I spent the day with a hotel group that runs its own machines and has its caretakers repair them. It wants an indoor delivery robot on wheels that takes meals and parcels from the lobby to the rooms, alone, lifts included. Plan on 2,000 a year.

**Load.** 15 kg in one closed space, for a bag or parcel of 220 x 220 x 350 mm high. It opens itself for the right guest only. No closing edge may pinch with more than 30 N, and a spilled drink must not reach anything electrical.

**Size.** At most 600 wide, 650 long and 1,100 high, so that a seated guest can use the screen. 65 kg empty. It must turn round within an 800 mm circle.

**Floors.** Carpet and mopped tile, ramps of 1:12, lift sills with a 10 mm step or a 30 mm gap. It drives at 1 m/s. There are open stairs, and it must stop before them. Loaded, it must not tip on a side slope of 10 degrees.

**People.** It stops when it touches someone, at under 20 N. It needs an emergency stop, and staff must be able to push it away when it is stopped or flat.

**Power.** Eight hours on a charge at an average of 90 W, and full again overnight, in 8 hours. Their wall docks stay: two sprung round contacts, 10 mm across, 72 mm apart and 134 mm above the floor, with an infrared beacon midway, giving 29.2 V and 6 A. The robot may arrive 15 mm off sideways and 5 mm in height.

**Repairs.** Caretakers have hand tools only. A battery change should take ten minutes, and a broken cover should come off by itself.

We have our usual shops and suppliers: machining, castings, presswork, wire and rubber goods, extrusion, plastics of every kind, printing, plating and paint, board assembly, and catalogue motors and sensors.

**Design reasoning**

**What the corridor and the lift decide**

The turning circle comes first. With two driven wheels at the rear and casters in front, the axle could lie about 180 mm behind the middle. The front would then reach 280 + 180 = 460 mm from it and sweep 920 mm, which fails the 800. So I put the driven wheels in the middle, 420 mm apart, and steer by their difference in speed. The base is a rounded square of 532 x 570 mm, whose corners lie about 325 mm from the centre: a circle of 650.

I reckon with 55 kg empty (540 N) and 70 kg loaded. A 1:12 ramp asks 70 x 9.81 x 0.083 = 57 N, or 2.4 N m at each wheel of 170 mm. A gearmotor beside each wheel would be about 100 mm long. Two of them would leave 175 mm of the 375 between the wheels, and the battery alone is 180 wide. I take hub motors instead: 6 N m rated, 15 peak, and 135 rpm, which is 1.2 m/s. Their sealed 6003 bearings are rated in kilonewtons, and a tyre brings 244 N with its springs fully pressed.

**Keeping the drive wheels on the floor**

With casters ahead and behind, rigid drive wheels would hang 8.5 mm clear at the foot of a 1:12 ramp (186 x 226 / 412 x 0.083). Each wheel therefore gets its own slide: a bent 4 mm steel carrier on two 12 mm ground rods in polymer bushes, with 20 mm of travel up and 18 down between rubber stops. Two springs of 1.47 N/mm, preloaded by 50 mm, press each side with 147 N. With about 38 N of wheel and carrier, a tyre carries 185 N, and still 132 N at full droop, less the bushes' friction. Together the tyres take 370 N and leave 170 N on the casters, so the chassis stays down on them.

Three casters would do for standing, but with one in front the tipping line passes only 75 mm from the centre. A front pair moves it out to about 150, or 129 when the casters trail inward. The middle front caster stays, because it reaches 58 mm further forward against pitching.

**Plates, posts and skins**

The frame is a stack of laser-cut plates. A welded tube frame would need a jig and machined pads to bring the rods into line; cut plates carry their own hole pattern. The base plate is 5 mm steel, which gives an M5 thread six turns, so most things screw straight into it. Deck and body floor are 3 mm steel and the top plate is 3 mm aluminium. Eight equal hexagon posts of 154 mm make both the battery space and the waist. Four extruded uprights carry the top.

The battery lies low between the wheels. Eight iron phosphate cells suit the dock's 29.2 V and give 25.6 V. At 30 Ah that is 768 Wh.

The covers are injection moulded, which at 2,000 a year gives bosses, ribs and lens seats in one shot. Skirt, hatch and waist trim, which close in the battery and the drives, are flame-retardant ABS. The upper shells are ABS and the console is PC-ABS. Brackets are laser-cut and bent. The angle clips are the exception: twelve a robot make 24,000 a year, so they are stamped.

A 33 mm slot at the waist gives the lidar its view to the front and both sides. The black front panel is polycarbonate that passes infrared, and two cliff sensors look through it at the floor 745 mm ahead of the axle, 560 before the first caster. A third looks straight down at the rear, where the robot only creeps.

**A door that gives way**

A roller shutter needs no swing room, but 500 mm of 6 mm slats coil up to about 65 mm, and there are 47 between the bay and the top plate. Its tracks would also collect food. So there is one hinged leaf, 320 x 499 mm, made of an outer skin and a ribbed inner panel bonded into a closed box. Two 8 mm steel gooseneck arms carry it, above and below the bay, so the opening stays clear.

A worm gearmotor turns the upper arm through a crank and a link: 100 degrees in 2.9 s. The foam strips ask 0.8 N m at the end, and a 2 kg leaf on a 1:12 slope about 0.3; the clutch slips at 2. Short of the foam, the drive turns back at 0.6 N m. At the seam by the hinge, 29 mm from the pivot, that is 21 N.

A motor-driven bolt locks the free edge. If the whole load leans on the middle of the door, the plunger carries 147 x 168 / 286 = 86 N and drags with 0.45 of that, 39 N. But the bay reaches 28 mm past the plunger, and a load that leans there asks 147 x 314 / 286 x 0.45 = 73 N. A bolt of 40 N would stick, so this one is geared down 250:1: it pulls 90 N and takes 2.5 s over its 6 mm.

**Drips, leads and repairs**

A loose formed tray lies in the bay. What misses it falls into a sill tray under the door; more runs down two standpipes into the waist trim and out through four holes at the flanks. Posts and cables pass the trim inside raised collars.

One trunk climbs the rear of the waist through a 24-pole connector. Motor leads hang in loops for the suspension travel. The door's lead follows the lower arm and twists on the hinge's axis.

The chassis is built first: plate, posts, deck, then each wheel unit pushed up from below against its springs, then bumper, casters, battery and electronics. The skirt drops over it. The body is built apart and held by four M6 screws, reached through plugs in the bay's floor, so it lifts off whole and frees the skirt. The door leaf, rear cover and hatch follow. For a new battery, a caretaker takes out four hatch screws and one thumb screw, pulls the plug and slides the pack out.

**Against the sales note**

- Size: met, 532 x 570 x 1,001 mm over the power button. Turning circle: met, 650.
- Mass: 55 kg is an estimate, to be weighed.
- Load space: met. The tray's flat floor is about 250 x 260, with at least 400 above it. Its 15 kg, if all of it bore midway between the bearers, 110 mm apart, would bend the 3 mm ABS floor to 147 x 110 / 4 / (220 x 3² / 6) = 12 MPa of about 40: met.
- Speed and ramp: met, 1 m/s of the 1.2 that the motors reach, and 2.4 N m of the 6.
- 30 mm gap: met; a 75 mm caster wheel sinks 3 mm.
- 10 mm step: to be tested when dry, missed from rest when wet. The casters ask about 147 N, 0.40 of the tyre load, but the drive tyres need a friction of 0.53 to climb from rest. Dry rubber should give that; wet tile won't. There it must take the sill with a run, with nobody near and at a speed to be tested.
- Stairs: met by calculation going forward. At a friction of 0.3 the loaded robot stops in 315 mm from 1 m/s. From 1.2 it would need 454 of the 560, so the controller holds it to 1 m/s. Missed when it backs toward an edge at more than about 20 degrees, or 8 until its casters have swung round: a rear caster then arrives before the one rear sensor. Each rear caster needs a sensor that looks down over the bumper at the floor behind it; from under the base plate, the swinging wheel would hide the edge.
- Side slope: about 16 degrees by estimate, with the loaded mass centre 365 mm up; to be tested.
- Eight hours: met when new, 768 / 90 = 8.5 h, but missed once the pack has lost 6%. To last until it has aged to 80%, it must hold 720 / 0.8 / 25.6 = 35 Ah. Recharge: met, 30 Ah / 6 A = 5 h, or 6 with the larger pack.
- Dock: met; a contact stays wholly on its pad up to 18 mm off sideways and 6 in height.
- Touch: missed. The front bumper trips at about 11 N but gives only 5 mm, while a stop from 1 m/s takes 200 mm even at 2.5 m/s², so someone it touches at speed feels more than 20 N. At flanks and rear ultrasonic sensors watch but nothing feels. The bumper trips 3 mm in, so when the lidar sees people near, the controller holds it to 0.05 m/s: a wet stop then takes 315 x 0.05² = 0.8 mm of the 2 left, and about 20 ms remain to react, which is to be tested. Flanks and rear need a touch strip, and since the lidar can't see behind, the robot always backs at that speed.
- Pinch: 21 N, to be tested. It rests on reading the motor's current; the clutch alone would allow 69 N. On a 1:12 slope the leaf's weight can add its 0.3 N m, which makes 31 N, so the controller must keep the door still there.
- Carpet, spills and the ten-minute battery change: to be tested. So is opening for the right guest only, which rests on the software behind the bolt. Missed for a drink spilled on the console: it would run through the four microphone holes, which need a watertight membrane.
- Lifts: not shown. It can't press a button, so the hotels must say whether their lifts take calls over Wi-Fi or 4G.
- Hand tools: met; screws take hexagon keys or a cross-head driver, nuts a spanner.
- Covers: met for hatch, rear cover, console and ear pods, which come off by themselves. Screwed from inside, a pod would come off only with its side shell, so three screws hold it from outside, in wells, and its lead parts at a plug in the pod. Missed for side shells and door leaf: their light leads end under the console, so they need such a plug too. Missed for the skirt and the waist trim, which need the body lifted off first; will the hotels accept that?
- Emergency stop: met, with one button at the rear and, since nobody in front could reach that, a second to the left of the screen. Pushing by hand: a release button frees the wheels, and a key switch does so with a flat pack; the effort is to be tested.

Some weak spots remain. Soft springs under a tall body mean that a sideways push at the top leans it from about 20 N and overturns it at about 70 with the casters trailing inward (540 x 0.129), by estimate. Wider-set casters and ballast must raise that. Beside the touch strips the brief leaves about 20 mm a side, and 10 kg, so 638 x 0.149 = 95 N at most; whether that is enough is to be tested, and a wet stop from 1 m/s grows to 315 x 80 / 70 = 360 mm. An empty robot may nod in an emergency stop; how far its rear casters lift must be worked out with the ballast in, and the braking set to suit. There is no parking brake: with its windings shorted, the loaded robot still creeps at about 0.1 m/s on a 1:12 ramp. Each wheel needs a spring-closed brake. The release button must open it too, and with a flat pack a lever that staff can reach from outside.

The model below doesn't have the touch strips, the sensors behind the rear casters, the wider-set casters with their ballast, the brakes, the larger pack, the extra lead plugs or the microphone membrane yet. Next:

1. Draw and test what keeps it upright, parked, off the stairs and gentle: release waits for these.
2. Test the sill run next, also before release: a robot stuck on a wet sill holds up the lift.
3. Get the hotels' answers on lifts, skirt and trim before any cover's mould is cut.

design.py (build123d, millimetres) builds the pieces and their assembly, and ends with product, the parts list, where each made piece names the folder of its shop programs. Its other words: bodies: what moves as one, the first standing still; joins: how the copies of a body hold; joints: a tree, each at 0 in the pose drawn; stops: copies that meet at the end of a range; loops: pins that close a linkage; rolls: how it runs on the floor; springs: their two ends; cables: drawn only; order: each copy with the way it comes from, and how far; show: about six seconds of the product at work; along: threaded on before the wire is fixed; carries: the load of its use; yearly: how many are made in a year; spec: the ratings, loads, sizes and flows of such a product; aside: pushed off its place meanwhile; drives: what moves each axis; tools: tool points with their payload. Part 1 of 4:

FILE: design.py
"""Hotel delivery robot: a two-wheel sprung chassis under a flared skirt, and a cargo body with one powered door.

z is up, the floor is z = 0, the origin lies midway between the drive wheels and the front is -y.
Left and right are as seen facing the robot. Covers are built where they sit; other pieces about their own origin.
"""
import math
from functools import cache

from build123d import *


# ---------------------------------------------------------------- skins
# A row: height, half width, front, rear, and how full the front and the rear are (2 is an ellipse).
SKIRT_ROWS = [(70, 257, 274, 284, 2.8, 3.6), (104, 255, 272, 282, 2.8, 3.6), (170, 242, 253, 270, 2.6, 3.15), (248, 230, 231, 257, 2.3, 2.65),
              (300, 226, 224, 251, 2.1, 2.45), (345, 224, 222, 248, 2.0, 2.35), (390, 222, 220, 245, 2.0, 2.3)]
# The body's front is as full as it takes to pass through the door's upright seam.
BODY_ROWS = [(370, 231, 230, 252, None, 2.1), (402, 224, 221, 245, None, 2.3), (480, 206, 197, 226, None, 3.1), (580, 190, 176, 208, None, 4.9),
             (690, 183, 165, 200, None, 6.8), (800, 184, 163, 202, None, 8), (900, 187, 163, 207, None, 8.6), (1010, 190, 163, 213, None, 9)]
CROWN = 0.06  # the share of an ellipse in the body's flanks
SEAM_X, SEAM_Y, SEAM_BEVEL = 160, -154, 25
WALL, INLAY = 3, 1.6  # body shells, and the lenses let into them
SKIRT_WALL, SKIRT_INLAY = 3.5, 2
BOND, INLAY_GAP, COVER_GAP, DOOR_GAP = 0.1, 0.4, 0.8, 1.5

# ---------------------------------------------------------------- heights
PLATE_Z, PLATE_T = 85, 5  # base plate
POST_FLATS, POST_L, POST_HOLE = 17, 154, 22  # hexagon bar
DECK_T = 3  # deck, floor plate and top plate
PLATE_TOP = PLATE_Z + PLATE_T
DECK_Z = PLATE_TOP + POST_L
DECK_TOP = DECK_Z + DECK_T
FLOOR_Z = DECK_TOP + POST_L
FLOOR_TOP = FLOOR_Z + DECK_T
ROOF_Z = 913
ROOF_TOP = ROOF_Z + DECK_T
SKIRT_FOOT, SKIRT_TOP, NECK_TOP, TRIM_Z, TRIM_TOP, SHELL_Z = 82, 345, 377.5, 378, 402, 402.5
HEIGHT = 1000

# ---------------------------------------------------------------- holes and screws
CLEAR = {3: 3.4, 4: 4.5, 5: 5.5, 6: 6.6}
TAPPING_D, PILOT, TAPPING_CLEAR, BOSS_D, BOSS_DRAFT = 3.5, 2.9, 3.9, 7, 0.6
WELL_D, ACCESS_D, PANEL_HOLE, CLINCH_HOLE, CLINCH_NUT_HOLE = 10, 12, 22.3, 4.2, 5.4
UP, DOWN, LEFT, RIGHT, FRONT, REAR = (0, 0, 1), (0, 0, -1), (-1, 0, 0), (1, 0, 0), (0, -1, 0), (0, 1, 0)


def pair(*points):
    """Each point on the right, then its twin on the left."""
    return [(s * p[0], *p[1:]) for p in points for s in (1, -1)]


def grid(centre, dx, dy):
    return [(centre[0] + i * dx / 2, centre[1] + j * dy / 2) for i in (-1, 1) for j in (-1, 1)]


def polar(r, degrees, centre=(0, 0)):
    return (centre[0] + r * math.cos(math.radians(degrees)), centre[1] + r * math.sin(math.radians(degrees)))


def tan(degrees):
    return math.tan(math.radians(degrees))


def over_corners(flats):
    return flats / math.cos(math.pi / 6)


# ---------------------------------------------------------------- skirt and bumper
SKIRT_EDGE = 6
NECK = [(45, -128), (260, 102)]  # the right wall of the neck; the lidar sees 275 degrees past it
PANEL_X, PANEL_Z, PANEL_BACK = 76, 104, -158
LIDAR_AT, LIDAR_HOLE = (0, -186), 44
EYE_Z, EYE_W, EYE_H, EYE_BEVEL = 249, 50, 15, (1.5, 60)  # the bevel's depth and angle
BAR = [(PANEL_X + 0.4, PANEL_Z), (95, PANEL_Z), (104, 180, 1000), (119, 248), (PANEL_X + 0.4, 248)]
BAR_WINDOW = (84, 91, 116, 236)  # x from and to, z from and to
CLIFF_WINDOW = (44, 68, 279, 322)  # passes a cliff sensor's hood to the black panel, which is clear to infrared
GRILLE_X, GRILLE_TOP, GRILLE_PITCH, GRILLE_SLOT = 93, 335, 9, 3.8
GRILLE_ENDS = [146, 146, 146, 145, 144, 142, 139, 135, 130, 124]
SONARS = [(-56, 137), (-11, 296)]  # bearing from +x, height
REAR_SONAR, SONAR_D = (71, 160), 14
SKIRT_SCREWS = pair((133, -107), (154, -82), (165, 112))
PILLAR_FLATS, PILLAR_TOP = 10, 335  # hexagon bar
HATCH_X, HATCH_TOP = 122, 335  # uncovers battery, fuses, boards and plugs
PAD_X, PAD_Z, PAD_Y, PAD_SIZE, PAD_PITCH = 36, 134, 284, (46, 22, 5), 26  # charging pads
TERMINAL_T, TERMINAL_REACH, TERMINAL_L = 0.8, 6, 10  # their ring terminals
TRUNK_AT, TRUNK_WAY = (0, 188), 44
BUMPER_PLAN = (266, 280, 290, 2.8, 3.6)
BUMPER_Z, BUMPER_BAND, BUMPER_TOP, BUMPER_STEP, BUMPER_TRAVEL = 54, 75, 81, 5, 5
BUMPER_GUIDES, GUIDE_D = pair((205, -128), (212, 120)), 10
BUMPER_SPRING_X, BUMPER_SPRING_Z, BUMPER_SEAT_Y, BUMPER_SPRING_L = 100, 67, -256, 34
FLAG_X, FLAG_Y = 138, -212

# ---------------------------------------------------------------- body
RIM = [(-165, 925), (150, 975)]  # y and z of the console's lower edge, level behind the second point
RIM_SLOPE = (RIM[1][1] - RIM[0][1]) / (RIM[1][0] - RIM[0][0])
CONSOLE_PLAN, CONSOLE_BAND, FACET_SLOPE, FACET_BLEND, RIM_BLEND = (191, 166, 215, 9.5, 9), 6, 19, 25, 5
SCREEN_AT, SCREEN_TILT, SCREEN_SIZE, SCREEN_SUNK = (0, -4, 979), 12.5, (200, 130), 5.5
SCREEN_MODULE, SCREEN_CASE = (185, 115, 6), (170, 100, 13)
MIC_Y, MIC_PITCH = -118, 20
POWER_AT = (0, 126)
FRONT_STOP_AT = (-163, -60)  # the second stop button, beside the screen
CONSOLE_FRONT_SCREWS, CONSOLE_REAR_SCREWS = pair((60, -100)), pair((105, 135))
DOOR_Z, DOOR_CORNER = 416, (135, 428)  # lower edge; x where its corner is clipped, z at the seam
DOOR_RELIEF, DOOR_RELIEF_X, DOOR_LIP = 1.2, 125, 1  # by the hinge that corner swings toward the rising sill, and is relieved behind a lip
DOOR_SHOULDER, DOOR_PEAK, DOOR_ROUND = 892, (68, 915), 8
NOTCH_FOOT, NOTCH_ARCH = (56, 892), 897
BELT_Z, BELT_H, BELT_END_X, SWELL, BADGE = 691, 24, 150, (104, 52), (74, 42)
# A white trough is moulded into door and shells behind the whole belt, and the light strips lie on its floor
TROUGH_H, TROUGH_DEPTH, TROUGH_END_X, BELT_STRIP = 21, 6.5, 152, (12, 1.6)
APRON_Y, APRON_T, APRON_SCREW = -194, 2, (20, -203)  # the flange behind the sill
SPRUE_Y, SPRUE_HOLE = -22, 8
COVER_X = 110  # rear cover
BUTTON_Y, BUTTON_Z, STOP_X, RELEASE_X = 203, 944, -22, 34
EAR_X, EAR_FRONT, EAR_REAR, EAR_FOOT, EAR_BROW, EAR_RISE = 220, -12, 98, 806, 880, 1.8
EAR_PLATE = (-55, 115, 794)  # front, rear, foot
EAR_LENS_AT, EAR_LENS = (38, 917), (86, 19)
EAR_WINDOW, EAR_SPLAY = (193, 213, 816, 870), 15
# The pods are screwed on from outside: the heads sit in wells, and the shell's bosses reach in to EAR_PAD_X.
EAR_SCREWS, EAR_PAD_X, EAR_SEAT, EAR_LEAD = [(15, 828), (72, 828), (44, 870)], 173, 188.5, (25, 895)

# ---------------------------------------------------------------- upper frame and bay
UPRIGHT, UPRIGHT_X, UPRIGHT_YS, PORT_PITCH, UPRIGHT_WALL = (15, 30), 159.5, (-60, 110), 19, 2.5
SHELL_SCREW_ZS, RIB_ZS = (520, 780), (520, 620, 780)
BAY_X, BAY_FLOOR, BAY_TOP, BAY_FRONT, BAY_DEPTH, BAY_DRAFT, BAY_R = 146, 450, 866, -139, 298, 1, 8
FLANGE_X, FLANGE_TONGUE = 157, 92
TRAY = (270, 280, 14, 1.6)
BEARER_L, BEARER_X, BEARER_Y, BEARER_FOOT, BEARER_SCREW = 236, 87, 15, 22, (13, 60)
BEARER_H = BAY_FLOOR - WALL - FLOOR_TOP
BEARER_REACH = 17  # from its web to the console's screws
SHEET_T = 2
CLIP_W, CLIP_LEG, CLIP_FOOT, CLIP_HOLE_Z, CLIP_HOLE_Y, CLIP_PITCH = 20, 22, 24, 14, 16, 8
# Angle clips: x, the leg's face, the plate's face, and whether the leg stands up from it.
HATCH_CLIPS = [(108, 246, PLATE_TOP, 1), (108, 216, DECK_Z, -1)]
COVER_CLIPS = [(85, 210, FLOOR_TOP, 1), (85, 190, ROOF_Z, -1)]
LINER_PAD = (9, 7)  # across, long: the liner's flange stands off its lower clips, and drips into the sill tray
LINER_CLIPS = [(78, BAY_FRONT + WALL + LINER_PAD[1], FLOOR_TOP, 1), (78, BAY_FRONT + WALL, ROOF_Z, -1)]
TRIM_SCREWS = pair((115, -115), (190, 50))
# Spills: the sill tray keeps drips for wiping. More runs down its standpipes into the waist trim, and out at the flanks; the trim's other holes have collars.
SILL_SPAN, SILL_BACK, SILL_FRONT, SILL_R, SILL_TOP, SILL_WALL = (-158, 121), -130.5, -213, 226, 412.5, 1.6
SILL_LEDGE = (APRON_Y + 5, FLOOR_TOP + 4)  # y and z of the step by which it lies over the aprons
SILL_DRAINS, STANDPIPE = pair((108, -146)), (10, FLOOR_Z - 6, FLOOR_TOP + 4)  # bore, foot, top
SCUPPER_BEARINGS, SCUPPER_D, SCUPPER_INSET = (-30, 6), 8, 10
COLLAR_WALL, COLLAR_TOP, TRIM_RIB_R = 2.2, FLOOR_Z - 1, 195
BEZEL_SCREWS, CAMERA_PITCH = pair((44, 906)), 40
CAMERA, HEAD_CAMERA_Z = (60, 17, 18), 911
BAY_CAMERA_AT, BAY_LEAD_AT = (0, 10), (-40, -105)
USB_WAY, PH_WAY, DRIVER_WAY = 14, 8, 8  # pass a USB-C plug of 12.35 x 6.5, a JST PH plug of 5.8 x 4.5, and a driver's bit
CHANNEL_T, CHANNEL_RIM, CHANNEL_FLOOR = 4, 3, 1.5  # the strips of light bars and ears lie on the floor of a channel, and face their lens

# ---------------------------------------------------------------- door mechanism
PIVOT, DOOR_RANGE, PIN_D = (168, -126), 100, 8
ARM_T, ARM_R, ARM_W, ARM_LEG, ARM_HUB = 8, 35.5, 9, 132, 15
HINGE_POST, PIN_SHOULDER = (14, 25), 12  # across flats, long
LOWER_R, LOWER_W, LOWER_LEG = 37.5, 13, 120  # the lower arm is wider: it takes a hand's push at the stop
STOP_POST_ANGLE, STOP_HEAD, STOP_MARGIN = 196, (10, 6), 2  # the stop is met 2 degrees past the open position
STOP_POST = polar(LOWER_R, STOP_POST_ANGLE, PIVOT)
STOP_ANGLE = STOP_POST_ANGLE - DOOR_RANGE - STOP_MARGIN - 2 * math.degrees(math.asin((HINGE_POST[0] + STOP_HEAD[0]) / 4 / LOWER_R))
ARM_ZS = (FLOOR_TOP + HINGE_POST[1] + 1, ROOF_Z - HINGE_POST[1] - 2.5 - ARM_T)
ARM_SCREW_XS, ARM_FOOT_X = (70, 92), 64  # the screws' axes run clear of crank, bearer and shell to the rear opening
PANEL_Y, PANEL_WALL, PANEL_SPAN, PANEL_ZS = -145, 2.5, (-142, 134), (420, 891)
SILL_SCREWS, PANEL_SCREWS = [(-124, 436), (122, 454)], [(-124, 650), (118, 650)]
# A beam inside the door's foot takes a push on the open door to the lower arm, whose pad reaches through the panel.
BEAM, BEAM_SPAN, BEAM_SCREW_XS, BEAM_Z = (15, 10), (-112, 124), (-102, -26, 50), ARM_ZS[0] + ARM_T / 2
DOOR_LEAD, RIM_BOND = (112, 441), 0.15
PANEL_RIB_ZS, PANEL_RIB_T, PANEL_RIB_END = (540, 620, 730, 810), 1.8, DOOR_LEAD[0] - 10
CRANK_ANGLE, LINK_ANGLE, LINK_L, LINK_T, CRANK_T = 142, 105, 140, 3, 8
MOTOR_AT = polar(LINK_L, LINK_ANGLE, PIVOT)
MOTOR_SCREWS = grid((0, 8), 22, 34)
LINK_Z = ARM_ZS[1] + ARM_T
LINK_PINS = [polar(ARM_R, CRANK_ANGLE, c) for c in (PIVOT, MOTOR_AT)]
END_SWITCHES = [polar(ARM_R, CRANK_ANGLE + a, MOTOR_AT) for a in (0, DOOR_RANGE)]
LATCH_AT, LATCH_TRAVEL, LATCH_PITCH, STRIKER_TOP, STRIKER_SCREW_Z = (-118, -120), 6, 22, 886, 875
LATCH_BACK, LATCH_NOSE = 40, ROOF_Z - STRIKER_TOP - 2
STRIKER_SCREWS = [(LATCH_AT[0] + dx, STRIKER_SCREW_Z) for dx in (-9, 9)]
DOOR_SCREWS = SILL_SCREWS + PANEL_SCREWS + STRIKER_SCREWS + [(x, ARM_ZS[1] + ARM_T / 2) for x in ARM_SCREW_XS]
PULL_SADDLE, PULL_RING, PULL_RING_AT = (-62, 150), (24, 2), (-62, 172, 897)  # the latch's hand release, behind the rear cover

WHEEL_D, WHEEL_W, TRACK, AXLE_D, AXLE_FLATS = 170, 45, 420, 16, 14
AXLE_Z, WHEEL_WAY = WHEEL_D / 2, (TRACK / 2 + WHEEL_W / 2 + 4, WHEEL_D / 2 + 6)
ROD_X, ROD_PITCH, ROD_D, HEAVY_T = 155, 70, 12, 4
BUMP, REBOUND = 20, 18  # each wheel follows the floor alone, and the casters take roll and pitch; a 10 degree ramp asks 17 each way
CARRIER_W, CARRIER_H, CARRIER_IN, CARRIER_OUT = 120, 74, 20, 26  # in and out: from the rods
CARRIER_Z = AXLE_Z - AXLE_FLATS / 2 - HEAVY_T
CLAMP, CLAMP_NIP, CLAMP_TAP, CLAMP_SCREWS = (28, 48, 24), 0.25, 15, grid((0, 0), 14, 32)  # it also grips flats at the low limit of h11
BUSH_FLANGE, MOTOR_LEAD_X = 1, ROD_X - 38
CRADLE_Z, CRADLE_W, CRADLE_SPAN, CRADLE_FOOT = 47, 42, 140, 106
CRADLE_SCREWS = grid((0, 0), 22, 190)
BLOCK, BLOCK_SCREW = (30, ROD_PITCH + 28, 14), 16
SPRING_Z = CARRIER_Z + CARRIER_H
SPRING_L = DECK_Z - BLOCK[2] - SPRING_Z
SPRING_D, SPRING_WIRE, SPRING_PRELOAD = 26, 2.2, 50  # the tyres carry 370 N, and still 270 at the foot of a 10 degree ramp
ROD_Z = CRADLE_Z + HEAVY_T
ROD_L = DECK_Z - 2 - ROD_Z
TOMMY_D, TOMMY_Z = 4, ROD_L - 6  # a bar through this hole holds the rod while its screw is tightened
CASTER_D, CASTER_TRAIL, CASTER_HOLES = 75, 22, (60, 44)
CASTERS = [(0, -208), *pair((160, 204), (145, -150))]  # the front pair keeps the sprung chassis from rocking
CASTER_TURNS = (0, 0, 0, 180, 180)  # how each swivel stands: at 180 it trails as in driving forward
CASTER_AXLES = [(*polar(CASTER_TRAIL, turn - 90, c), CASTER_D / 2) for c, turn in zip(CASTERS, CASTER_TURNS)]
BASE_POSTS, NECK_POSTS = pair((104, -112), (104, 150)), pair((48, -75), (120, 135))

# ---------------------------------------------------------------- electrics
BATTERY, BATTERY_Y, TRAY_T, STRAP_W = (180, 210, 130), -15, 1.5, 40
STRAP_PAD, STRAP_PAD_SEATED, STRAP_PAD_L, STRAP_PAD_R = 6, 4, 180, 3
STRAP_SCREWS, STRAP_FOOT = [(0, BATTERY_Y + s * (BATTERY[1] / 2 + 22)) for s in (-1, 1)], 31
KEEPER_NECK, KEEPER_HEAD, KEEPER_H = (10, 2.3), (22, 5.3), 7  # diameter and height at each end of its cone
CLIFF_AT, CLIFF_PITCH = (0, 250), 34  # the rear sensor looks straight down, 68 beyond the casters; the robot reverses at 0.05 m/s
# The front pair looks out through the black panel at the floor 745 ahead and 250 to each side: 560 before the first caster, and outside the tyres.
CLIFF_EYE, CLIFF_YAW, CLIFF_TILT, CLIFF_SETBACK = (56, 300), 20, 28, 27  # where its axis meets the panel, and how far behind that its back lies
CLIFF_BODY, CLIFF_FLANGE = (24, 12, 13), 2
HOOD_ROOM, HOOD_WALL, HOOD_BAFFLE, HOOD_BOSS, HOOD_PILOT = (26, 14), 1.6, 1.2, (6.4, 9), 2.4
SPRING_BRACKET_SCREWS = [(BUMPER_SPRING_X + dx, -207) for dx in (-11, 11)]
FORK_PITCH = 22
TOW_AT, TOW_BODY, TOW_HOLE = (92, 222, 298), (43, 45), 24  # the tow switch stands on the deck, and takes its key through the hatch
TOW_SCREWS = [(TOW_AT[0] + dx, TOW_AT[1] - 12) for dx in (-14, 2)]
FAN_AT, FAN, FAN_PITCH = (0, -56), (60, 15), 50
COMPUTER_AT, COMPUTER, COMPUTER_SCREWS = (0, 28), (140, 92, 38), (154, 60)
SPEAKER_R, SPEAKER_BEARING, SPEAKER, SPEAKER_SCREWS = 168, 30, (54, 34, 84), pair((14, 24))
MOUNT_W, MOUNT_RISER, MOUNT_FRONT, MOUNT_TOP, MOUNT_SCREWS = 68, -120, -204, 318, pair((22, -105))
LIDAR_SCREWS = grid(LIDAR_AT, 36, 16)
BOARD_T, STANDOFF_L = 2, 10
POWER_BOARD, POWER_BOARD_AT = (170, 110), (0, 140)
DRIVER_BOARD, DRIVER_BOARD_AT = (76, 144), (146, 15)
DOOR_BOARD, DOOR_BOARD_AT = (120, 84), (-10, 20)
BOARD_MARGIN = 5
PLATE_LEADS, DECK_LEADS = [*pair((62, -184)), (101, 190)], pair((95, 70), (22, 208))
ROOF_LEADS = [*pair((163, 25)), (163, -95), (-44, 180), (0, -101), (-28, -105)]
SADDLE, MOTOR_SADDLE, TRUNK_SADDLE_ZS = (16, 27), (101.5, -30), (620, 800)
LOOM_X, LOOM_SADDLE_YS, LOOM_Z = 192, (-62, 8), 320  # the skirt carries its own leads, in saddles under its top
LEAD_HOLE, RUBBER_GRIP = 20, 0.5
# Where the sockets stand on each board.
POWER_PLUGS = {"battery": (-50, 46), "gauge": (-68, 47), "charge": (42, 47), "trunk": (10.5, 47), "hatch": (-55, 30), "skirt R": (74, 27), "skirt L": (-74, 27),
               "motor R": (72, 10), "motor L": (-72, 10), "CAN R": (73, -8), "CAN L": (-73, -8), "computer": (30, -8), "CAN PC": (-30, -8), "fan": (-50, -8),
               "cliff rear": (76, -34), "bumper R": (56, -48), "bumper L": (-56, -48)}
DRIVER_PLUGS = {"supply": (-31, 37), "motor": (0, 63.5), "encoder": (-14, -65), "CAN": (14, -65)}
DOOR_PLUGS = {"trunk": (-36, 35), "stop": (-14, 35), "release": (-2, 35), "power": (8, 35), "screen": (20, 35), "motor": (40, 35), "shut": (52, 22), "open": (52, 12),
              "ear R": (53, 2), "belt R": (53, -8), "door": (53, -18), "bay": (-22, -35), "latch": (-38, -35), "ear L": (-53, 2), "belt L": (-53, -8), "front stop": (-53, -18)}


# ---------------------------------------------------------------- sketches and features that many pieces share
def at(point, way=UP):
    """A place whose z axis points that way."""
    return Location(Plane(Vector(*point), z_dir=way))


def level(z):
    return Plane.XY.offset(z)


def facing(y):
    """The plane at y on which x and z are drawn; it looks to the front."""
    return Plane.XZ.offset(-y)


def flank(x):
    """The plane at x on which y and z are drawn; it looks to the right."""
    return Plane.YZ.offset(x)


def outline(plane, corners, r=0):
    """A polygon on the plane. A third number at a corner, or r, rounds it."""
    with BuildSketch() as s:
        area = sum(a[0] * b[1] - a[1] * b[0] for a, b in zip(corners, [*corners[1:], corners[0]]))
        Polygon(*[c[:2] for c in (corners if area > 0 else corners[::-1])], align=None)
        for c in corners:
            if radius := (c[2] if len(c) > 2 else r):
                fillet(s.vertices().sort_by_distance((c[0], c[1], 0))[0], radius)
    return plane * s.sketch.face()


def window(plane, u0, u1, v0, v1, r=0):
    return outline(plane, [(u0, v0), (u1, v0), (u1, v1), (u0, v1)], r)


def mirrored(half):
    """A symmetric outline from its right half."""
    return [*half, *[(-c[0], *c[1:]) for c in half[::-1] if c[0]]]


def bent(corners, t):
    """The section of a bent strip on XZ: corners is its middle line, and the inside radius is one thickness."""
    with BuildSketch(Plane.XZ) as s:
        with BuildLine():
            FilletPolyline(*corners, radius=1.5 * t)
        trace(line_width=t)
    return s.sketch


def bore(places, d, depth, mode=Mode.SUBTRACT):
    """Holes that run from each place against its z axis."""
    with Locations(*places):
        Cylinder(d / 2, depth, align=(Align.CENTER, Align.CENTER, Align.MAX), mode=mode)


def pierce(points, d, top, depth):
    bore([at((*p, top)) for p in points], d, depth)


def stud(places, d, height, draft=0, mode=Mode.ADD):
    """Round stubs that rise from each place along its z axis, and widen by the draft."""
    with Locations(*places):
        if draft:  # lofted from spline circles, which meet the lofted skins cleanly
            add(Solid.make_loft([Wire.make_circle(d / 2 + z * tan(draft), level(z)).transform_geometry(Matrix()) for z in (0, height)]), mode=mode)
        else:
            Cylinder(d / 2, height, align=(Align.CENTER, Align.CENTER, Align.MIN), mode=mode)


def pilot(seat, way, depth, free=0):
    """The cored hole of a screw boss. A tall boss is opened out for its first free mm, so that the core pin is stiff."""
    r, wide, lean = PILOT / 2, TAPPING_CLEAR / 2 + 0.3, tan(BOSS_DRAFT)
    mouth = [(wide, 0), (wide - free * lean, free - 0.5), (r, free)] if free else [(r, 0)]
    with BuildPart(mode=Mode.PRIVATE) as pin:
        turned([(0, 0), *mouth, (r - (depth - free) * lean, depth), (0, depth)])
    add(at(seat, way) * pin.part, mode=Mode.SUBTRACT)


def block(x0, x1, y0, y1, z0, z1, r=0, mode=Mode.ADD):
    extrude(window(level(z0), x0, x1, y0, y1, r), z1 - z0, mode=mode)


def turned(profile, axis=Axis.Z, mode=Mode.ADD):
    """Revolves a half section, drawn on XZ."""
    revolve(outline(Plane.XZ, profile), axis, mode=mode)


def handed(piece, plane=Plane.YZ):
    """The left twin of a piece on the right."""
    with BuildPart() as p:
        add(mirror(piece, about=plane, mode=Mode.PRIVATE))
    return p.part


# ---------------------------------------------------------------- the lofted skins
def reach(turn, half, front, rear, full_front, full_rear, crown=0):
    """How far a section lies from the axis at that bearing."""
    c, s = abs(math.cos(turn)), math.sin(turn)
    long, full = (front, full_front) if s < 0 else (rear, full_rear)
    far = lambda n: ((c / half) ** n + (abs(s) / long) ** n) ** (-1 / n)
    return (1 - crown) * far(full) + crown * far(2)


def row_at(rows, z):
    """The row at any height, on curves that pass through the given rows and never overshoot them."""
    k = min(max(sum(r[0] <= z for r in rows) - 1, 0), len(rows) - 2)
    h = rows[k + 1][0] - rows[k][0]
    t, out = (z - rows[k][0]) / h, []
    for i in range(1, 6):
        if rows[0][i] is None:
            out.append(None)
            continue
        rates = [(b[i] - a[i]) / (b[0] - a[0]) for a, b in zip(rows, rows[1:])]
        p, q = [rates[0], *(2 * u * v / (u + v) if u * v > 0 else 0 for u, v in zip(rates, rates[1:])), rates[-1]][k:k + 2]
        out.append((1 + 2 * t) * (1 - t) ** 2 * rows[k][i] + t * (1 - t) ** 2 * h * p + t * t * (3 - 2 * t) * rows[k + 1][i] + t * t * (t - 1) * h * q)
    return out


@cache
def skirt_plan(z):
    return tuple(row_at(SKIRT_ROWS, z))


@cache
def body_plan(z):
    half, front, rear, _, full_rear = row_at(BODY_ROWS, z)
    low, high = 1.5, 20
    while high - low > 1e-9:
        full = (low + high) / 2
        short = reach(math.atan2(SEAM_Y, SEAM_X), half, front, rear, full, full_rear, CROWN) < math.hypot(SEAM_X, SEAM_Y)
        low, high = (full, high) if short else (low, full)
    return (half, front, rear, full, full_rear, CROWN)


def on_skin(plan, turn, z):
    """The point of a skin at that bearing and height, and its outward normal."""
    point = lambda t, h: Vector(*polar(reach(t, *plan(h)), math.degrees(t)), h)
    return point(turn, z), (point(turn + 1e-3, z) - point(turn - 1e-3, z)).cross(point(turn, z + 2) - point(turn, z - 2)).normalized()


def ring(plan, z, depth=0):
    """The level section that lies depth under the skin; its points crowd toward the corners."""
    points = []
    for k in range(56):
        t = (21 + k) * math.pi / 28
        p, n = on_skin(plan, t + 0.1 * math.sin(4 * t), z)
        points.append(p - Vector(n.X, n.Y, 0) * (depth / (1 - n.Z ** 2)))
    return Face(Wire([Edge.make_spline(points, periodic=True, parameters=list(range(57)))]))


def arc_ring(sizes, z, inset):
    """The same kind of section in tangent arcs, two from each flank to the corner."""
    stations = [on_skin(lambda h: sizes, k * math.pi / 4, z) for k in range(9)]
    arcs = []
    for (p, m), (q, n) in zip(stations, stations[1:]):
        s, t, chord = Vector(-m.Y, m.X), Vector(-n.Y, n.X), q - p
        a, b = 2 * (1 - s.dot(t)), chord.dot(s + t)
        arm = (math.sqrt(b * b + a * chord.dot(chord)) - b) / a
        joint, way = (p + s * arm + q - t * arm) / 2, (chord - (s + t) * arm).normalized()
        joint -= Vector(way.Y, -way.X) * inset
        arcs += [Edge.make_tangent_arc(p - m * inset, s, joint), Edge.make_tangent_arc(joint, way, q - n * inset)]
    return Face(Wire(arcs))


def lofted(plan, heights, depth):
    with BuildPart() as p:
        loft([ring(plan, z, depth) for z in heights])
    return p.part


@cache
def skirt_skin(depth):
    return lofted(skirt_plan, range(70, 391, 20), depth)


@cache
def body_skin(depth):
    return lofted(body_plan, range(370, 1011, 40), depth)


def skin_at(solid, point, way):
    """Where a line from the point, going that way, leaves the solid."""
    return max((p for p, _ in solid.find_intersection_points(Axis(point, way))), key=lambda p: p.dot(Vector(way)))


def layer(form, top, bottom, sketch, amount):
    """What lies between two depths under a skin, within an extruded sketch: a lens, or a light strip."""
    with BuildPart() as p:
        extrude(sketch, amount)
        add(form(top), mode=Mode.INTERSECT)
        add(form(bottom), mode=Mode.SUBTRACT)
    return p.part


def rebate(form, depth, sketch, amount):
    """The tool that sinks a sketch to that depth into a skin."""
    with BuildPart() as p:
        extrude(sketch, amount)
        add(form(depth), mode=Mode.SUBTRACT)
    return p.part


def grown(face, by):
    with BuildSketch(Plane(face)) as s:
        add(Plane(face).to_local_coords(face))
        offset(amount=by, kind=Kind.INTERSECTION)
    return s.sketch


def clip_seats(clips):
    """Where the screws of a cover meet its angle clips."""
    return pair(*[(x, y, z + up * CLIP_HOLE_Z) for x, y, z, up in clips])


# ---------------------------------------------------------------- base covers
def sonar_places(*sonars):
    return [at(p + n * 0.15, n) for bearing, z in sonars for turn in (bearing, 180 - bearing) for p, n in [on_skin(skirt_plan, math.radians(turn), z)]]


SONAR_PLACES, REAR_SONAR_PLACES = sonar_places(*SONARS), sonar_places(REAR_SONAR)


def neck_section(z, inset):
    (x0, y0), (x1, y1) = NECK
    return grown(outline(level(z), mirrored([(x0, y0, 30), (x1, y1), (x1, 300)])), -inset - (z - SKIRT_TOP) * tan(3))


@cache
def skirt_shape(depth):
    """The skirt at that depth under its skin: flare, lidar slot with a rounded lip, and the neck behind it."""
    top, r = SKIRT_TOP - depth, SKIRT_EDGE - depth
    with BuildPart() as lip:
        loft([ring(skirt_plan, z, inset) for turn in range(180, 99, -20) for inset, z in [polar(1.04 * r, turn, (SKIRT_EDGE, top - r))]])
        split(bisect_by=level(top), keep=Keep.BOTTOM)
    with BuildPart() as slot:
        block(-300, 300, -310, 310, top - 0.9 * r, 400)
        add(lip.part, mode=Mode.SUBTRACT)
        loft([neck_section(z, depth + 0.01).face() for z in (top - 8, 405)], ruled=True, mode=Mode.SUBTRACT)
        block(-300, 300, -310, 310, NECK_TOP - depth, 410)
    with BuildPart() as p:
        add(skirt_skin(depth))
        add(slot.part, mode=Mode.SUBTRACT)
    return p.part


@cache
def skirt_form(depth):
    with BuildPart() as p:
        add(skirt_shape(depth))
        stud([at((*s, PILLAR_TOP + SKIRT_WALL - depth)) for s in SKIRT_SCREWS], WELL_D + 1.4 * depth, 50, 1.5, Mode.SUBTRACT)
    return p.part


def panel_face(y=PANEL_BACK):
    return window(facing(y), -PANEL_X, PANEL_X, PANEL_Z, SKIRT_TOP + 5)


def eye_face(margin=0):
    return window(facing(-200), -EYE_W / 2 - margin, EYE_W / 2 + margin, EYE_Z - EYE_H / 2 - margin, EYE_Z + EYE_H / 2 + margin, EYE_H / 2 - 0.5)


def front_openings():
    """The camera's eye, the windows of the light bars and the cliff sensors, and the grilles."""
    faces = [eye_face(3)] + [window(facing(-140), s * x0, s * x1, z0, z1, 2) for x0, x1, z0, z1 in (BAR_WINDOW, CLIFF_WINDOW) for s in (1, -1)]
    for k, end in enumerate(GRILLE_ENDS):
        z = GRILLE_TOP - k * GRILLE_PITCH
        faces += [window(facing(-140), s * GRILLE_X, s * end, z - GRILLE_SLOT / 2, z + GRILLE_SLOT / 2) for s in (1, -1)]
    return faces


def hatch_face(gap, foot):
    return outline(facing(300), mirrored([(HATCH_X + gap + (HATCH_TOP - foot) * tan(3.5), foot, 2), (HATCH_X + gap, HATCH_TOP + gap, 9 + gap)]))


@cache
def skirt_blank():
    with BuildPart() as p:
        add(skirt_form(0))
        add(skirt_form(SKIRT_WALL), mode=Mode.SUBTRACT)
        split(bisect_by=level(SKIRT_FOOT))
        # one rebate takes the black panel and both light bars
        seat = outline(facing(PANEL_BACK + INLAY_GAP), mirrored([*BAR[1:4], (PANEL_X, BAR[4][1]), (PANEL_X, SKIRT_TOP + 5)]))
        add(rebate(skirt_shape, SKIRT_INLAY + BOND, grown(seat, INLAY_GAP), 150), mode=Mode.SUBTRACT)
        extrude(front_openings(), 160, mode=Mode.SUBTRACT)
        extrude(hatch_face(COVER_GAP, 40), 100, mode=Mode.SUBTRACT)
        pierce([LIDAR_AT], LIDAR_HOLE + 2, SKIRT_TOP + 5, 12)
        pierce(NECK_POSTS, POST_HOLE, NECK_TOP + 1, 8)
        pierce([TRUNK_AT], TRUNK_WAY, NECK_TOP + 1, 8)
        pierce(SKIRT_SCREWS, CLEAR[4] + 0.5, PILLAR_TOP + 5, 8)
    return p.part


@cache
def make_skirt():
    with BuildPart() as p:
        add(skirt_blank())
        bore([place * Pos(0, 0, 2) for place in SONAR_PLACES], SONAR_D, 9)
    return p.part


def lidar_notch():
    half = LIDAR_HOLE / 2
    return outline(level(SKIRT_TOP - 4), mirrored([(half, LIDAR_AT[1] - half, half - 0.5), (half + 3, -100)]))


def eye_bevel():
    (depth, angle), (centre, normal) = EYE_BEVEL, on_skin(skirt_plan, -math.pi / 2, EYE_Z)
    wide, high = EYE_W / 2 - tan(angle), EYE_H / 2 - tan(angle)
    with BuildPart() as p:
        extrude(window(Plane(centre, RIGHT, normal).offset(-depth - 1), -wide, wide, -high, high, high - 0.5), depth + 2, taper=-angle)
    return p.part


@cache
def make_sensor_panel():
    with BuildPart() as p:
        add(layer(skirt_shape, 0, SKIRT_INLAY, panel_face(), 150))
        extrude(eye_face(), 60, mode=Mode.SUBTRACT)
        add(eye_bevel(), mode=Mode.SUBTRACT)
        extrude(lidar_notch(), 5, mode=Mode.SUBTRACT)
    return p.part


def cliff_place(side):
    """Where a front cliff sensor sits: it looks against z, and its lenses lie one above the other."""
    look = Vector(*polar(1, side * CLIFF_YAW - 90), -tan(CLIFF_TILT)).normalized()
    eye = skin_at(skirt_skin(SKIRT_INLAY), (side * CLIFF_EYE[0], 0, CLIFF_EYE[1]), FRONT)
    return Location(Plane(eye - look * CLIFF_SETBACK, look.cross(Vector(UP)).cross(look), -look))


def hood_skin(depth):
    """The skirt's skin, seen from the right sensor."""
    return cliff_place(1).inverse() * skirt_skin(depth)


HOOD_SEAT = Plane((0, 0, -CLIFF_FLANGE), RIGHT, DOWN)


@cache
def hood_room():
    """The sensor's pocket, which a baffle parts into two tunnels, and the holes of its screws."""
    long, wide = (v / 2 for v in HOOD_ROOM)
    with BuildPart() as p:
        extrude(window(HOOD_SEAT, -long, long, -wide, wide, 1), 45, taper=BOSS_DRAFT)
        extrude(window(HOOD_SEAT.offset(CLIFF_BODY[2] - CLIFF_FLANGE + BOND), -HOOD_BAFFLE / 2, HOOD_BAFFLE / 2, -wide, wide), 40, taper=-BOSS_DRAFT, mode=Mode.SUBTRACT)
        with BuildSketch(HOOD_SEAT), Locations(*CLIFF_HOLES):
            Circle(HOOD_PILOT / 2)
        extrude(amount=HOOD_BOSS[1], taper=BOSS_DRAFT)
    return p.part


@cache
def make_cliff_hood_right():
    """Opaque black. It carries the sensor, and gives emitter and receiver a tunnel each, bonded all round to the panel."""
    (long, wide), (boss, deep) = (v / 2 + HOOD_WALL for v in HOOD_ROOM), HOOD_BOSS
    with BuildPart() as p:
        extrude(window(HOOD_SEAT, -long, long, -wide, wide, 1 + HOOD_WALL), 44, taper=BOSS_DRAFT)
        with BuildSketch(HOOD_SEAT):
            SlotCenterToCenter(CLIFF_PITCH, boss)
        extrude(amount=deep, taper=BOSS_DRAFT)
        add(hood_room(), mode=Mode.SUBTRACT)
        add(hood_skin(SKIRT_INLAY + BOND), mode=Mode.INTERSECT)
    return p.part


def make_cliff_hood_left():
    return handed(make_cliff_hood_right(), Plane.XZ)


@cache
def make_light_bar_right():
    with BuildPart() as p:
        add(layer(skirt_skin, 0, SKIRT_INLAY, outline(facing(-150), BAR), 150))
    return p.part


def make_light_bar_left():
    return handed(make_light_bar_right())


@cache
def hatch_form(depth):
    wide, high = PAD_X + PAD_SIZE[0] / 2 + 8 - depth, PAD_SIZE[1] / 2 + 6 - depth
    with BuildPart() as p:
        add(skirt_skin(depth))
        extrude(window(facing(PAD_Y - depth), -wide, wide, PAD_Z - high, PAD_Z + high, 8 - depth), 25, taper=-5)
        stud([at((x, y + SKIRT_WALL - depth, z), REAR) for x, y, z in clip_seats(HATCH_CLIPS)], WELL_D + 1.4 * depth, 50, 1.5, Mode.SUBTRACT)
    return p.part


PAD_SCREWS = pair((PAD_X - PAD_PITCH / 2, PAD_Z), (PAD_X + PAD_PITCH / 2, PAD_Z))


@cache
def hatch_blank():
    with BuildPart() as p:
        add(layer(hatch_form, 0, SKIRT_WALL, hatch_face(0, SKIRT_FOOT), 100))
        bore([at((x, y + 5, z), REAR) for x, y, z in clip_seats(HATCH_CLIPS)], CLEAR[4] + 0.5, 8)
        bore([at((x, PAD_Y + 1, z), REAR) for x, z in PAD_SCREWS], CLEAR[4], 6)
        extrude([window(facing(PAD_Y + 1), x - 5, x + 5, z - 5, z + TERMINAL_REACH + 3, 4) for x, z in pair((PAD_X, PAD_Z))], 6, mode=Mode.SUBTRACT)  # the terminals bear on bare metal
        bore([at((0, PAD_Y + 1, PAD_Z), REAR)], 10, 6)  # dock receiver
        stud([at(TOW_AT, REAR)], TOW_HOLE, 30, mode=Mode.SUBTRACT)
        extrude([window(facing(300), s * 8, s * 72, z, z + 4) for z in range(180, 225, 10) for s in (1, -1)], 70, mode=Mode.SUBTRACT)  # vents
    return p.part


@cache
def make_battery_hatch():
    with BuildPart() as p:
        add(hatch_blank())
        bore([place * Pos(0, 0, 2) for place in REAR_SONAR_PLACES], SONAR_D, 9)
    return p.part


@cache
def bumper_form(depth):
    with BuildPart() as step:
        extrude(arc_ring(BUMPER_PLAN, BUMPER_Z + 8, BUMPER_STEP + depth - 0.6), BUMPER_TOP - BUMPER_Z - 8 - depth, taper=3)
        if depth < 2:
            chamfer(step.edges().group_by(Axis.Z)[-1], 1.5 - 0.6 * depth)
    with BuildPart() as p:
        extrude(arc_ring(BUMPER_PLAN, BUMPER_Z - 6, depth - 6 * tan(2)), BUMPER_BAND - BUMPER_Z + 6 - depth, taper=2)
        if depth < 2:
            fillet(p.edges().group_by(Axis.Z)[-1], 3.5 - depth)
        add(step.part)
    return p.part


def guide_slots(z, grow):
    with BuildSketch(level(z)) as s:
        with Locations(*[(x, y - BUMPER_TRAVEL / 2) for x, y in BUMPER_GUIDES]):
            SlotOverall(GUIDE_D + BUMPER_TRAVEL + 2 * grow, GUIDE_D + 1.4 + 2 * grow, rotation=90)
    return s.sketch


@cache
def make_bumper():
    under = BUMPER_TOP - SKIRT_WALL
    with BuildPart() as opening:
        extrude(outline(level(BUMPER_Z), mirrored([(222, -246, 150), (222, 260, 90)])), 40)
        block(-WHEEL_WAY[0], WHEEL_WAY[0], -WHEEL_WAY[1] - BUMPER_TRAVEL, WHEEL_WAY[1], BUMPER_Z, BUMPER_Z + 40, 10)
        extrude(guide_slots(BUMPER_Z, 13), 40, mode=Mode.SUBTRACT)
    with BuildPart() as p:
        add(bumper_form(0))
        add(bumper_form(SKIRT_WALL), mode=Mode.SUBTRACT)
        split(bisect_by=level(BUMPER_Z))
        add(opening.part, mode=Mode.SUBTRACT)
        extrude(guide_slots(BUMPER_TOP - 1, 2.5), PLATE_Z - 0.3 - BUMPER_TOP + 1, taper=2)  # collars that slide under the base plate
        extrude(guide_slots(under - 0.5, 0), 10, taper=-0.6, mode=Mode.SUBTRACT)
        for s in (1, -1):  # spring pockets and sensor flags
            x, y = s * BUMPER_SPRING_X, BUMPER_SEAT_Y
            pocket = [(x - 7.5, y - 2.6), (x + 7.5, y - 2.6), (x + 7.5, y + 8), (x + 4.8, y + 8), (x + 4.8, y), (x - 4.8, y), (x - 4.8, y + 8), (x - 7.5, y + 8)]
            extrude(outline(Plane((0, 0, under + 0.5), (1, 0, 0), DOWN), [(u, -v) for u, v in pocket]), 17, taper=0.7)
            extrude(window(Plane((0, 0, BUMPER_TOP - 0.5), (1, 0, 0), DOWN), s * FLAG_X - 1.2, s * FLAG_X + 1.2, -FLAG_Y + 3, 246), 10, taper=1)
    return p.part


# ---------------------------------------------------------------- body covers
def rim_z(y):
    return min(RIM[0][1] + (y - RIM[0][0]) * RIM_SLOPE, RIM[1][1])


def under_rim(foot, gap):
    """Seen from the side: all from a level foot up to the console's lower edge."""
    return outline(flank(-260), [(-260, foot), (280, foot), (280, rim_z(280) - gap), (RIM[1][0], RIM[1][1] - gap), (-260, rim_z(-260) - gap)])


@cache
def trim_form(depth):
    high = TRIM_TOP - TRIM_Z - depth
    with BuildPart() as p:
        extrude(-arc_ring(body_plan(TRIM_TOP), TRIM_TOP + 6, depth - 6 * tan(3)), high + 6, taper=3)
        fillet(p.edges().group_by(Axis.Z)[0], 8 - depth)
        stud([at((*s, FLOOR_Z - WALL + depth), DOWN) for s in TRIM_SCREWS], WELL_D + 1.6 * depth, 30, 1.5, Mode.SUBTRACT)
    return p.part


SCUPPERS = pair(*[polar(reach(math.radians(bearing), *body_plan(TRIM_TOP)) - SCUPPER_INSET, bearing) for bearing in SCUPPER_BEARINGS])


def trim_ways(wall):
    """Where posts and trunk pass the trim."""
    with BuildSketch(level(TRIM_Z)) as s:
        for points, d in ((NECK_POSTS, POST_HOLE), ([TRUNK_AT], TRUNK_WAY)):
            with Locations(*points):
                Circle(d / 2 + wall)
    return s.sketch


def trim_bores():
    with BuildPart() as p:
        extrude(trim_ways(0), COLLAR_TOP - TRIM_Z, taper=BOSS_DRAFT)
    return p.part


@cache
def make_waist_trim():
    with BuildPart() as room:
        add(trim_form(WALL))
        for turn in (0, 60, 120):  # ribs
            extrude(Rot(0, 0, turn) * window(level(TRIM_Z + 2), -TRIM_RIB_R, TRIM_RIB_R, -1, 1), 9, taper=1, mode=Mode.SUBTRACT)
        extrude(trim_ways(COLLAR_WALL), COLLAR_TOP - TRIM_Z, taper=BOSS_DRAFT, mode=Mode.SUBTRACT)  # collars
    with BuildPart() as p:
        add(trim_form(0))
        split(bisect_by=level(TRIM_TOP), keep=Keep.BOTTOM)
        add(room.part, mode=Mode.SUBTRACT)
        add(trim_bores(), mode=Mode.SUBTRACT)
        pierce(SCUPPERS, SCUPPER_D, TRIM_Z + 8, 9)
        pierce(TRIM_SCREWS, CLEAR[3] + 0.6, FLOOR_Z + 1, 6)
    return p.part


def door_edges():
    """The right half of the door's lower edge and of its shoulder, run on past the seam."""
    past = SEAM_X + 20
    clip = (DOOR_CORNER[1] - DOOR_Z) / (SEAM_X - DOOR_CORNER[0])
    fall = (DOOR_PEAK[1] - DOOR_SHOULDER) / (SEAM_X - DOOR_PEAK[0])
    return [(DOOR_CORNER[0], DOOR_Z, 3 * DOOR_ROUND), (past, DOOR_CORNER[1] + 20 * clip), (past, DOOR_SHOULDER - 20 * fall), DOOR_PEAK]


def seam_plan(gap):
    """Seen from above: all that lies before the door's bevelled upright edges."""
    edge = polar(gap, 90 - SEAM_BEVEL, (SEAM_X, SEAM_Y))
    inner, outer = polar(-12, -SEAM_BEVEL, edge), polar(18, -SEAM_BEVEL, edge)
    return outline(level(380), mirrored([inner, outer, (outer[0], -260)]))


def door_corners(gap):
    """What rounds the door's four corners. It runs with the seam's bevel, so that the door swings clear."""
    tools = []
    for z, up in ((DOOR_SHOULDER, 1), (DOOR_CORNER[1], -1)):
        plane = Plane((SEAM_X, SEAM_Y, z), UP, (*polar(1, -SEAM_BEVEL), 0)).offset(-20)
        corner = (0.7 * gap - 0.5, 0.2 - gap)
        edge = [polar(12, 186, corner), (*corner, DOOR_ROUND + gap), polar(12, 64, corner), (12, 10), (12, -6), (-12, -6)]
        with BuildPart(mode=Mode.PRIVATE) as p:
            extrude(outline(plane, [(up * c[0], *c[1:]) for c in edge]), 26)
        tools += [p.part, handed(p.part)]
    return tools


@cache
def doorway():
    """What the door and the camera bezel take out of the side shells."""
    foot, corner, shoulder, peak = door_edges()
    half = [(foot[0], foot[1] - DOOR_GAP, foot[2] + DOOR_GAP), (corner[0], corner[1] - DOOR_GAP * 1.2), (shoulder[0], shoulder[1] + DOOR_GAP),
            (peak[0] - 1, peak[1] + DOOR_GAP), (peak[0] - 1, 1020)]
    with BuildPart() as p:
        extrude(outline(facing(-100), mirrored(half)), 170)
        extrude(seam_plan(DOOR_GAP), 650, mode=Mode.INTERSECT)
        add(door_corners(DOOR_GAP), mode=Mode.SUBTRACT)
    return p.part


def belt_band(margin=0):
    return window(flank(BELT_END_X - margin), -170, 230, BELT_Z - BELT_H / 2 - margin, BELT_Z + BELT_H / 2 + margin)


def trough_section(plane, near, far, wall, draft):
    """The trough's flanks open by the draft toward the outside, which lies at far."""
    half = lambda u: TROUGH_H / 2 + wall - abs(far - u) * tan(draft)
    return outline(plane, [(u, BELT_Z + s * half(u)) for u, s in ((near, -1), (far, -1), (far, 1), (near, 1))])


@cache
def side_trough(wall):
    return rebate(body_skin, TROUGH_DEPTH + 0.75 * wall, trough_section(facing(230), TROUGH_END_X - 0.7 * wall, 190, wall, 1), 400)

@cache
def door_trough(wall):
    return rebate(body_skin, TROUGH_DEPTH + 0.75 * wall, trough_section(flank(-180), -142, -168, wall, 3), 360)


SHELL_SCREWS = [(y, z) for y in UPRIGHT_YS for z in SHELL_SCREW_ZS]
SHELL_SEAT = UPRIGHT_X + UPRIGHT[0] / 2


def apron_top(x):
    return FLOOR_TOP + APRON_T + x * tan(1)


@cache
def side_shell_blank():
    with BuildPart() as ribs:
        for z in RIB_ZS:
            extrude(outline(facing(135), [(SHELL_SEAT + 2, z - 0.6), (230, z - 1.2), (230, z + 1.2), (SHELL_SEAT + 2, z + 0.6)]), 225)
        add(body_skin(WALL + 8), mode=Mode.SUBTRACT)
    with BuildPart() as room:
        add(body_skin(WALL))
        add(ribs.part, mode=Mode.SUBTRACT)
        add(side_trough(WALL), mode=Mode.SUBTRACT)
        loft([window(flank(x), -240, APRON_Y + x * tan(1.5), FLOOR_TOP, apron_top(x)) for x in (0, 140)], ruled=True, mode=Mode.SUBTRACT)
        stud([at((SHELL_SEAT, y, z), RIGHT) for y, z in SHELL_SCREWS], BOSS_D, 45, BOSS_DRAFT, Mode.SUBTRACT)
        stud([at((EAR_PAD_X, y, z), RIGHT) for y, z in EAR_SCREWS], BOSS_D, 20, BOSS_DRAFT, Mode.SUBTRACT)
    with BuildPart() as p:
        extrude(under_rim(SHELL_Z, 0.5), 520)
        split(bisect_by=flank(COVER_GAP / 2))
        block(-10, COVER_X + COVER_GAP, 100, 300, 380, 1020, mode=Mode.SUBTRACT)
        add(doorway(), mode=Mode.SUBTRACT)
        add(body_skin(0), mode=Mode.INTERSECT)
        add(room.part, mode=Mode.SUBTRACT)
        add(rebate(body_skin, INLAY + BOND, belt_band(INLAY_GAP), 60), mode=Mode.SUBTRACT)
        add(side_trough(0), mode=Mode.SUBTRACT)
        for y, z in SHELL_SCREWS:
            pilot((SHELL_SEAT, y, z), RIGHT, skin_at(body_skin(WALL), (0, y, z), RIGHT).X - SHELL_SEAT - 0.3)
        for y, z in EAR_SCREWS:
            pilot((EAR_SEAT, y, z), LEFT, EAR_SEAT - EAR_PAD_X - 1.5)
        bore([at((195, *EAR_LEAD), RIGHT)], 10, 20)
    return p.part


@cache
def make_side_shell_right():
    with BuildPart() as p:
        add(side_shell_blank())
        bore([at((195, SPRUE_Y, BELT_Z), RIGHT)], SPRUE_HOLE, 25)  # the sprue is drilled out, and the strip's lead takes the hole
        pierce([APRON_SCREW], CLEAR[3] + 0.6, FLOOR_TOP + 4, 5)
    return p.part


def make_side_shell_left():
    return handed(make_side_shell_right())


@cache
def make_belt_lens_right():
    with BuildPart() as p:
        add(layer(body_skin, 0, INLAY, belt_band(), 60))
        extrude(seam_plan(DOOR_GAP), 650, mode=Mode.SUBTRACT)
    return p.part


def make_belt_lens_left():
    return handed(make_belt_lens_right())


@cache
def cover_form(depth):
    wide, high = 56 + depth, 22 + depth
    with BuildPart() as p:
        add(body_skin(depth))
        stud([at((x, y + WALL - depth, z), REAR) for x, y, z in clip_seats(COVER_CLIPS)], WELL_D + 1.6 * depth, 50, 1.5, Mode.SUBTRACT)
        seat = Plane((0, BUTTON_Y - depth, BUTTON_Z), RIGHT, REAR)
        extrude(window(seat, -wide, wide, -high, high, 12 + depth), 15, taper=-8, mode=Mode.SUBTRACT)
    return p.part


@cache
def make_rear_cover():
    with BuildPart() as ribs:
        for x in (-60, 60):
            extrude(outline(level(450), [(x - 0.6, 180), (x + 0.6, 180), (x + 1.2, 240), (x - 1.2, 240)]), 430)
        add(body_skin(WALL + 8), mode=Mode.SUBTRACT)
    with BuildPart() as room:
        add(cover_form(WALL))
        add(ribs.part, mode=Mode.SUBTRACT)
    with BuildPart() as p:
        extrude(window(facing(270), -COVER_X, COVER_X, SHELL_Z, RIM[1][1] - 0.5), 100)
        add(cover_form(0), mode=Mode.INTERSECT)
        add(room.part, mode=Mode.SUBTRACT)
        bore([at((x, y + 5, z), REAR) for x, y, z in clip_seats(COVER_CLIPS)], CLEAR[4] + 0.5, 8)
        bore([at((x, BUTTON_Y + 1, BUTTON_Z), REAR) for x in (STOP_X, RELEASE_X)], PANEL_HOLE, 6)
        extrude([window(facing(270), -44, 44, z, z + 4) for z in range(830, 875, 10)], 90, mode=Mode.SUBTRACT)  # vents
    return p.part


def door_belt(margin=0):
    """The belt across the door, with its swelling round the badge."""
    with BuildSketch(facing(-140)) as s:
        with Locations((0, BELT_Z)):
            Rectangle(2 * SEAM_X + 20, BELT_H + 2 * margin)
            add(almond(SWELL[0] + 2 * margin, SWELL[1] + 2 * margin, BELT_H - 2))
    return s.sketch


def almond(wide, high, end):
    """Two arcs that close to short upright ends."""
    with BuildSketch() as s:
        with BuildLine():
            for way in (1, -1):
                ThreePointArc((-wide / 2, way * end / 2), (0, way * high / 2), (wide / 2, way * end / 2))
                Line((way * wide / 2, -end / 2), (way * wide / 2, end / 2))
        make_face()
    return s.sketch


def badge_face(margin=0):
    with BuildSketch(facing(-150)) as s:
        with Locations((0, BELT_Z)):
            add(almond(BADGE[0] + 2 * margin, BADGE[1] + 2 * margin, 16 + 1.2 * margin))
    return s.sketch


def notched(plane, top, foot, arch):
    """The outline of the camera block: a trapezoid whose lower edge is arched."""
    with BuildSketch(plane) as s:
        with BuildLine():
            Polyline(foot, *top, *[(-x, z) for x, z in top[::-1]], (-foot[0], foot[1]))
            ThreePointArc((-foot[0], foot[1]), (0, arch), foot)
        make_face()
    return s.sketch


@cache
def door_relief():
    (x0, z0, r), (x1, z1) = door_edges()[:2]
    low, high = z0 - WALL, z0 + DOOR_RELIEF
    with BuildPart() as p:
        extrude(outline(facing(-100), [(DOOR_RELIEF_X, low), (x1, low), (x1, z1 + DOOR_RELIEF), (x0, high, r), (DOOR_RELIEF_X, high)]), 170)
        add(body_skin(DOOR_LIP), mode=Mode.INTERSECT)
    return p.part


@cache
def make_door_skin():
    seat = PANEL_Y - PANEL_WALL
    with BuildPart() as room:
        add(body_skin(WALL))
        add(door_trough(WALL), mode=Mode.SUBTRACT)
        stud([at((x, seat, z), FRONT) for x, z in DOOR_SCREWS], BOSS_D, 60, BOSS_DRAFT, Mode.SUBTRACT)
    with BuildPart() as p:
        extrude(outline(facing(-100), mirrored(door_edges())), 170)
        extrude(notched(facing(-100), [DOOR_PEAK, (DOOR_PEAK[0], 930)], NOTCH_FOOT, NOTCH_ARCH), 170, dir=FRONT, mode=Mode.SUBTRACT)
        with BuildPart(mode=Mode.INTERSECT):
            extrude(seam_plan(0), 650)
            block(-140, 140, -160, -140, 380, 1030)
        add(door_corners(0), mode=Mode.SUBTRACT)
        add(body_skin(0), mode=Mode.INTERSECT)
        add(room.part, mode=Mode.SUBTRACT)
        add(rebate(body_skin, INLAY + BOND, door_belt(INLAY_GAP), 40), mode=Mode.SUBTRACT)
        add(door_trough(0), mode=Mode.SUBTRACT)
        add(door_relief(), mode=Mode.SUBTRACT)
        stud([at((DOOR_LEAD[0], seat, BELT_Z), FRONT)], PH_WAY, 20, mode=Mode.SUBTRACT)  # the strip's lead
        for x, z in DOOR_SCREWS:
            pilot((x, seat, z), FRONT, seat - skin_at(body_skin(WALL), (x, 0, z), FRONT).Y + 0.4, 13 if (x, z) in SILL_SCREWS else 0)
    return p.part


@cache
def make_door_lens():
    with BuildPart() as p:
        add(layer(body_skin, 0, INLAY, door_belt(), 40))
        extrude(seam_plan(0), 650, mode=Mode.INTERSECT)
        extrude(badge_face(INLAY_GAP), 30, mode=Mode.SUBTRACT)
    return p.part


@cache
def make_badge():
    with BuildPart() as p:
        add(layer(body_skin, -2, INLAY, badge_face(), 30))
        stud([at((0, -body_plan(BELT_Z)[1] - 1, BELT_Z), FRONT)], 22, 3, 20, Mode.SUBTRACT)
    return p.part


@cache
def panel_form(depth):
    x0, x1, z0, z1 = PANEL_SPAN[0] + depth, PANEL_SPAN[1] - depth, PANEL_ZS[0] + depth, PANEL_ZS[1] - depth
    clip = 10 - 0.6 * depth  # this corner swings over the sill
    with BuildPart() as p:
        extrude(outline(facing(PANEL_Y - depth), [(x0, z0), (x1 - clip, z0), (x1, z0 + clip), (x1, z1), (x0, z1)], 6 - depth), 80, taper=-1)
    return p.part


@cache
def make_door_panel():
    """Its rim and its cross ribs are bonded to the skin: the leaf is a closed box, whose lower free corner gives 1 mm for 9 N."""
    with BuildPart() as room:
        add(panel_form(PANEL_WALL))
        for z in PANEL_RIB_ZS:
            extrude(window(facing(PANEL_Y), PANEL_SPAN[0], PANEL_RIB_END, z - PANEL_RIB_T / 2, z + PANEL_RIB_T / 2), 50, taper=BOSS_DRAFT, mode=Mode.SUBTRACT)
    with BuildPart() as p:
        add(panel_form(0))
        add(body_skin(WALL + RIM_BOND), mode=Mode.INTERSECT)
        add(door_trough(WALL + RIM_BOND), mode=Mode.SUBTRACT)
        add(room.part, mode=Mode.SUBTRACT)
        bore([at((x, PANEL_Y + 1, z), REAR) for x, z in DOOR_SCREWS], TAPPING_CLEAR, 4)
        bore([at((x, PANEL_Y + 1, BEAM_Z), REAR) for x in BEAM_SCREW_XS], CLEAR[4], 4)
        back, (x, z) = facing(PANEL_Y + 1), DOOR_LEAD
        extrude(window(back, ARM_FOOT_X - 0.5, BEAM_SPAN[1] + 0.5, ARM_ZS[0] - 0.5, ARM_ZS[0] + ARM_T + 0.5, 0.5), 4, mode=Mode.SUBTRACT)  # the lower arm's pad
        extrude(window(back, x - PH_WAY / 2, x + PH_WAY / 2, BEAM_Z, z + 5, 1), 4, mode=Mode.SUBTRACT)  # the light strip's plug
    return p.part


BEZEL_Y, BEZEL_DEPTH, BEZEL_WALL, PANE_T = -163, 13, 2.6, 1.5


def bezel_face(y, inset):
    top = [(DOOR_PEAK[0] - 2 - inset, DOOR_PEAK[1] + 0.2 * inset), (DOOR_PEAK[0] - 2 - inset, RIM[0][1] - 0.5 - inset)]
    return notched(facing(y), top, (NOTCH_FOOT[0] - 1.2 - 0.6 * inset, NOTCH_FOOT[1] + DOOR_GAP + 1.1 * inset), NOTCH_ARCH + DOOR_GAP + inset).face()


def camera_window_face(margin=0):
    return notched(facing(BEZEL_Y), [(62 + margin, RIM[0][1] - 0.5 + margin)], (51 + 0.7 * margin, 901 - margin), 906 - margin)


@cache
def bezel_form(depth):
    with BuildPart() as p:
        loft([bezel_face(BEZEL_Y + depth, 0.5 * depth + 0.4), bezel_face(BEZEL_Y + BEZEL_DEPTH + depth, 0.5 * depth)], ruled=True)
    return p.part
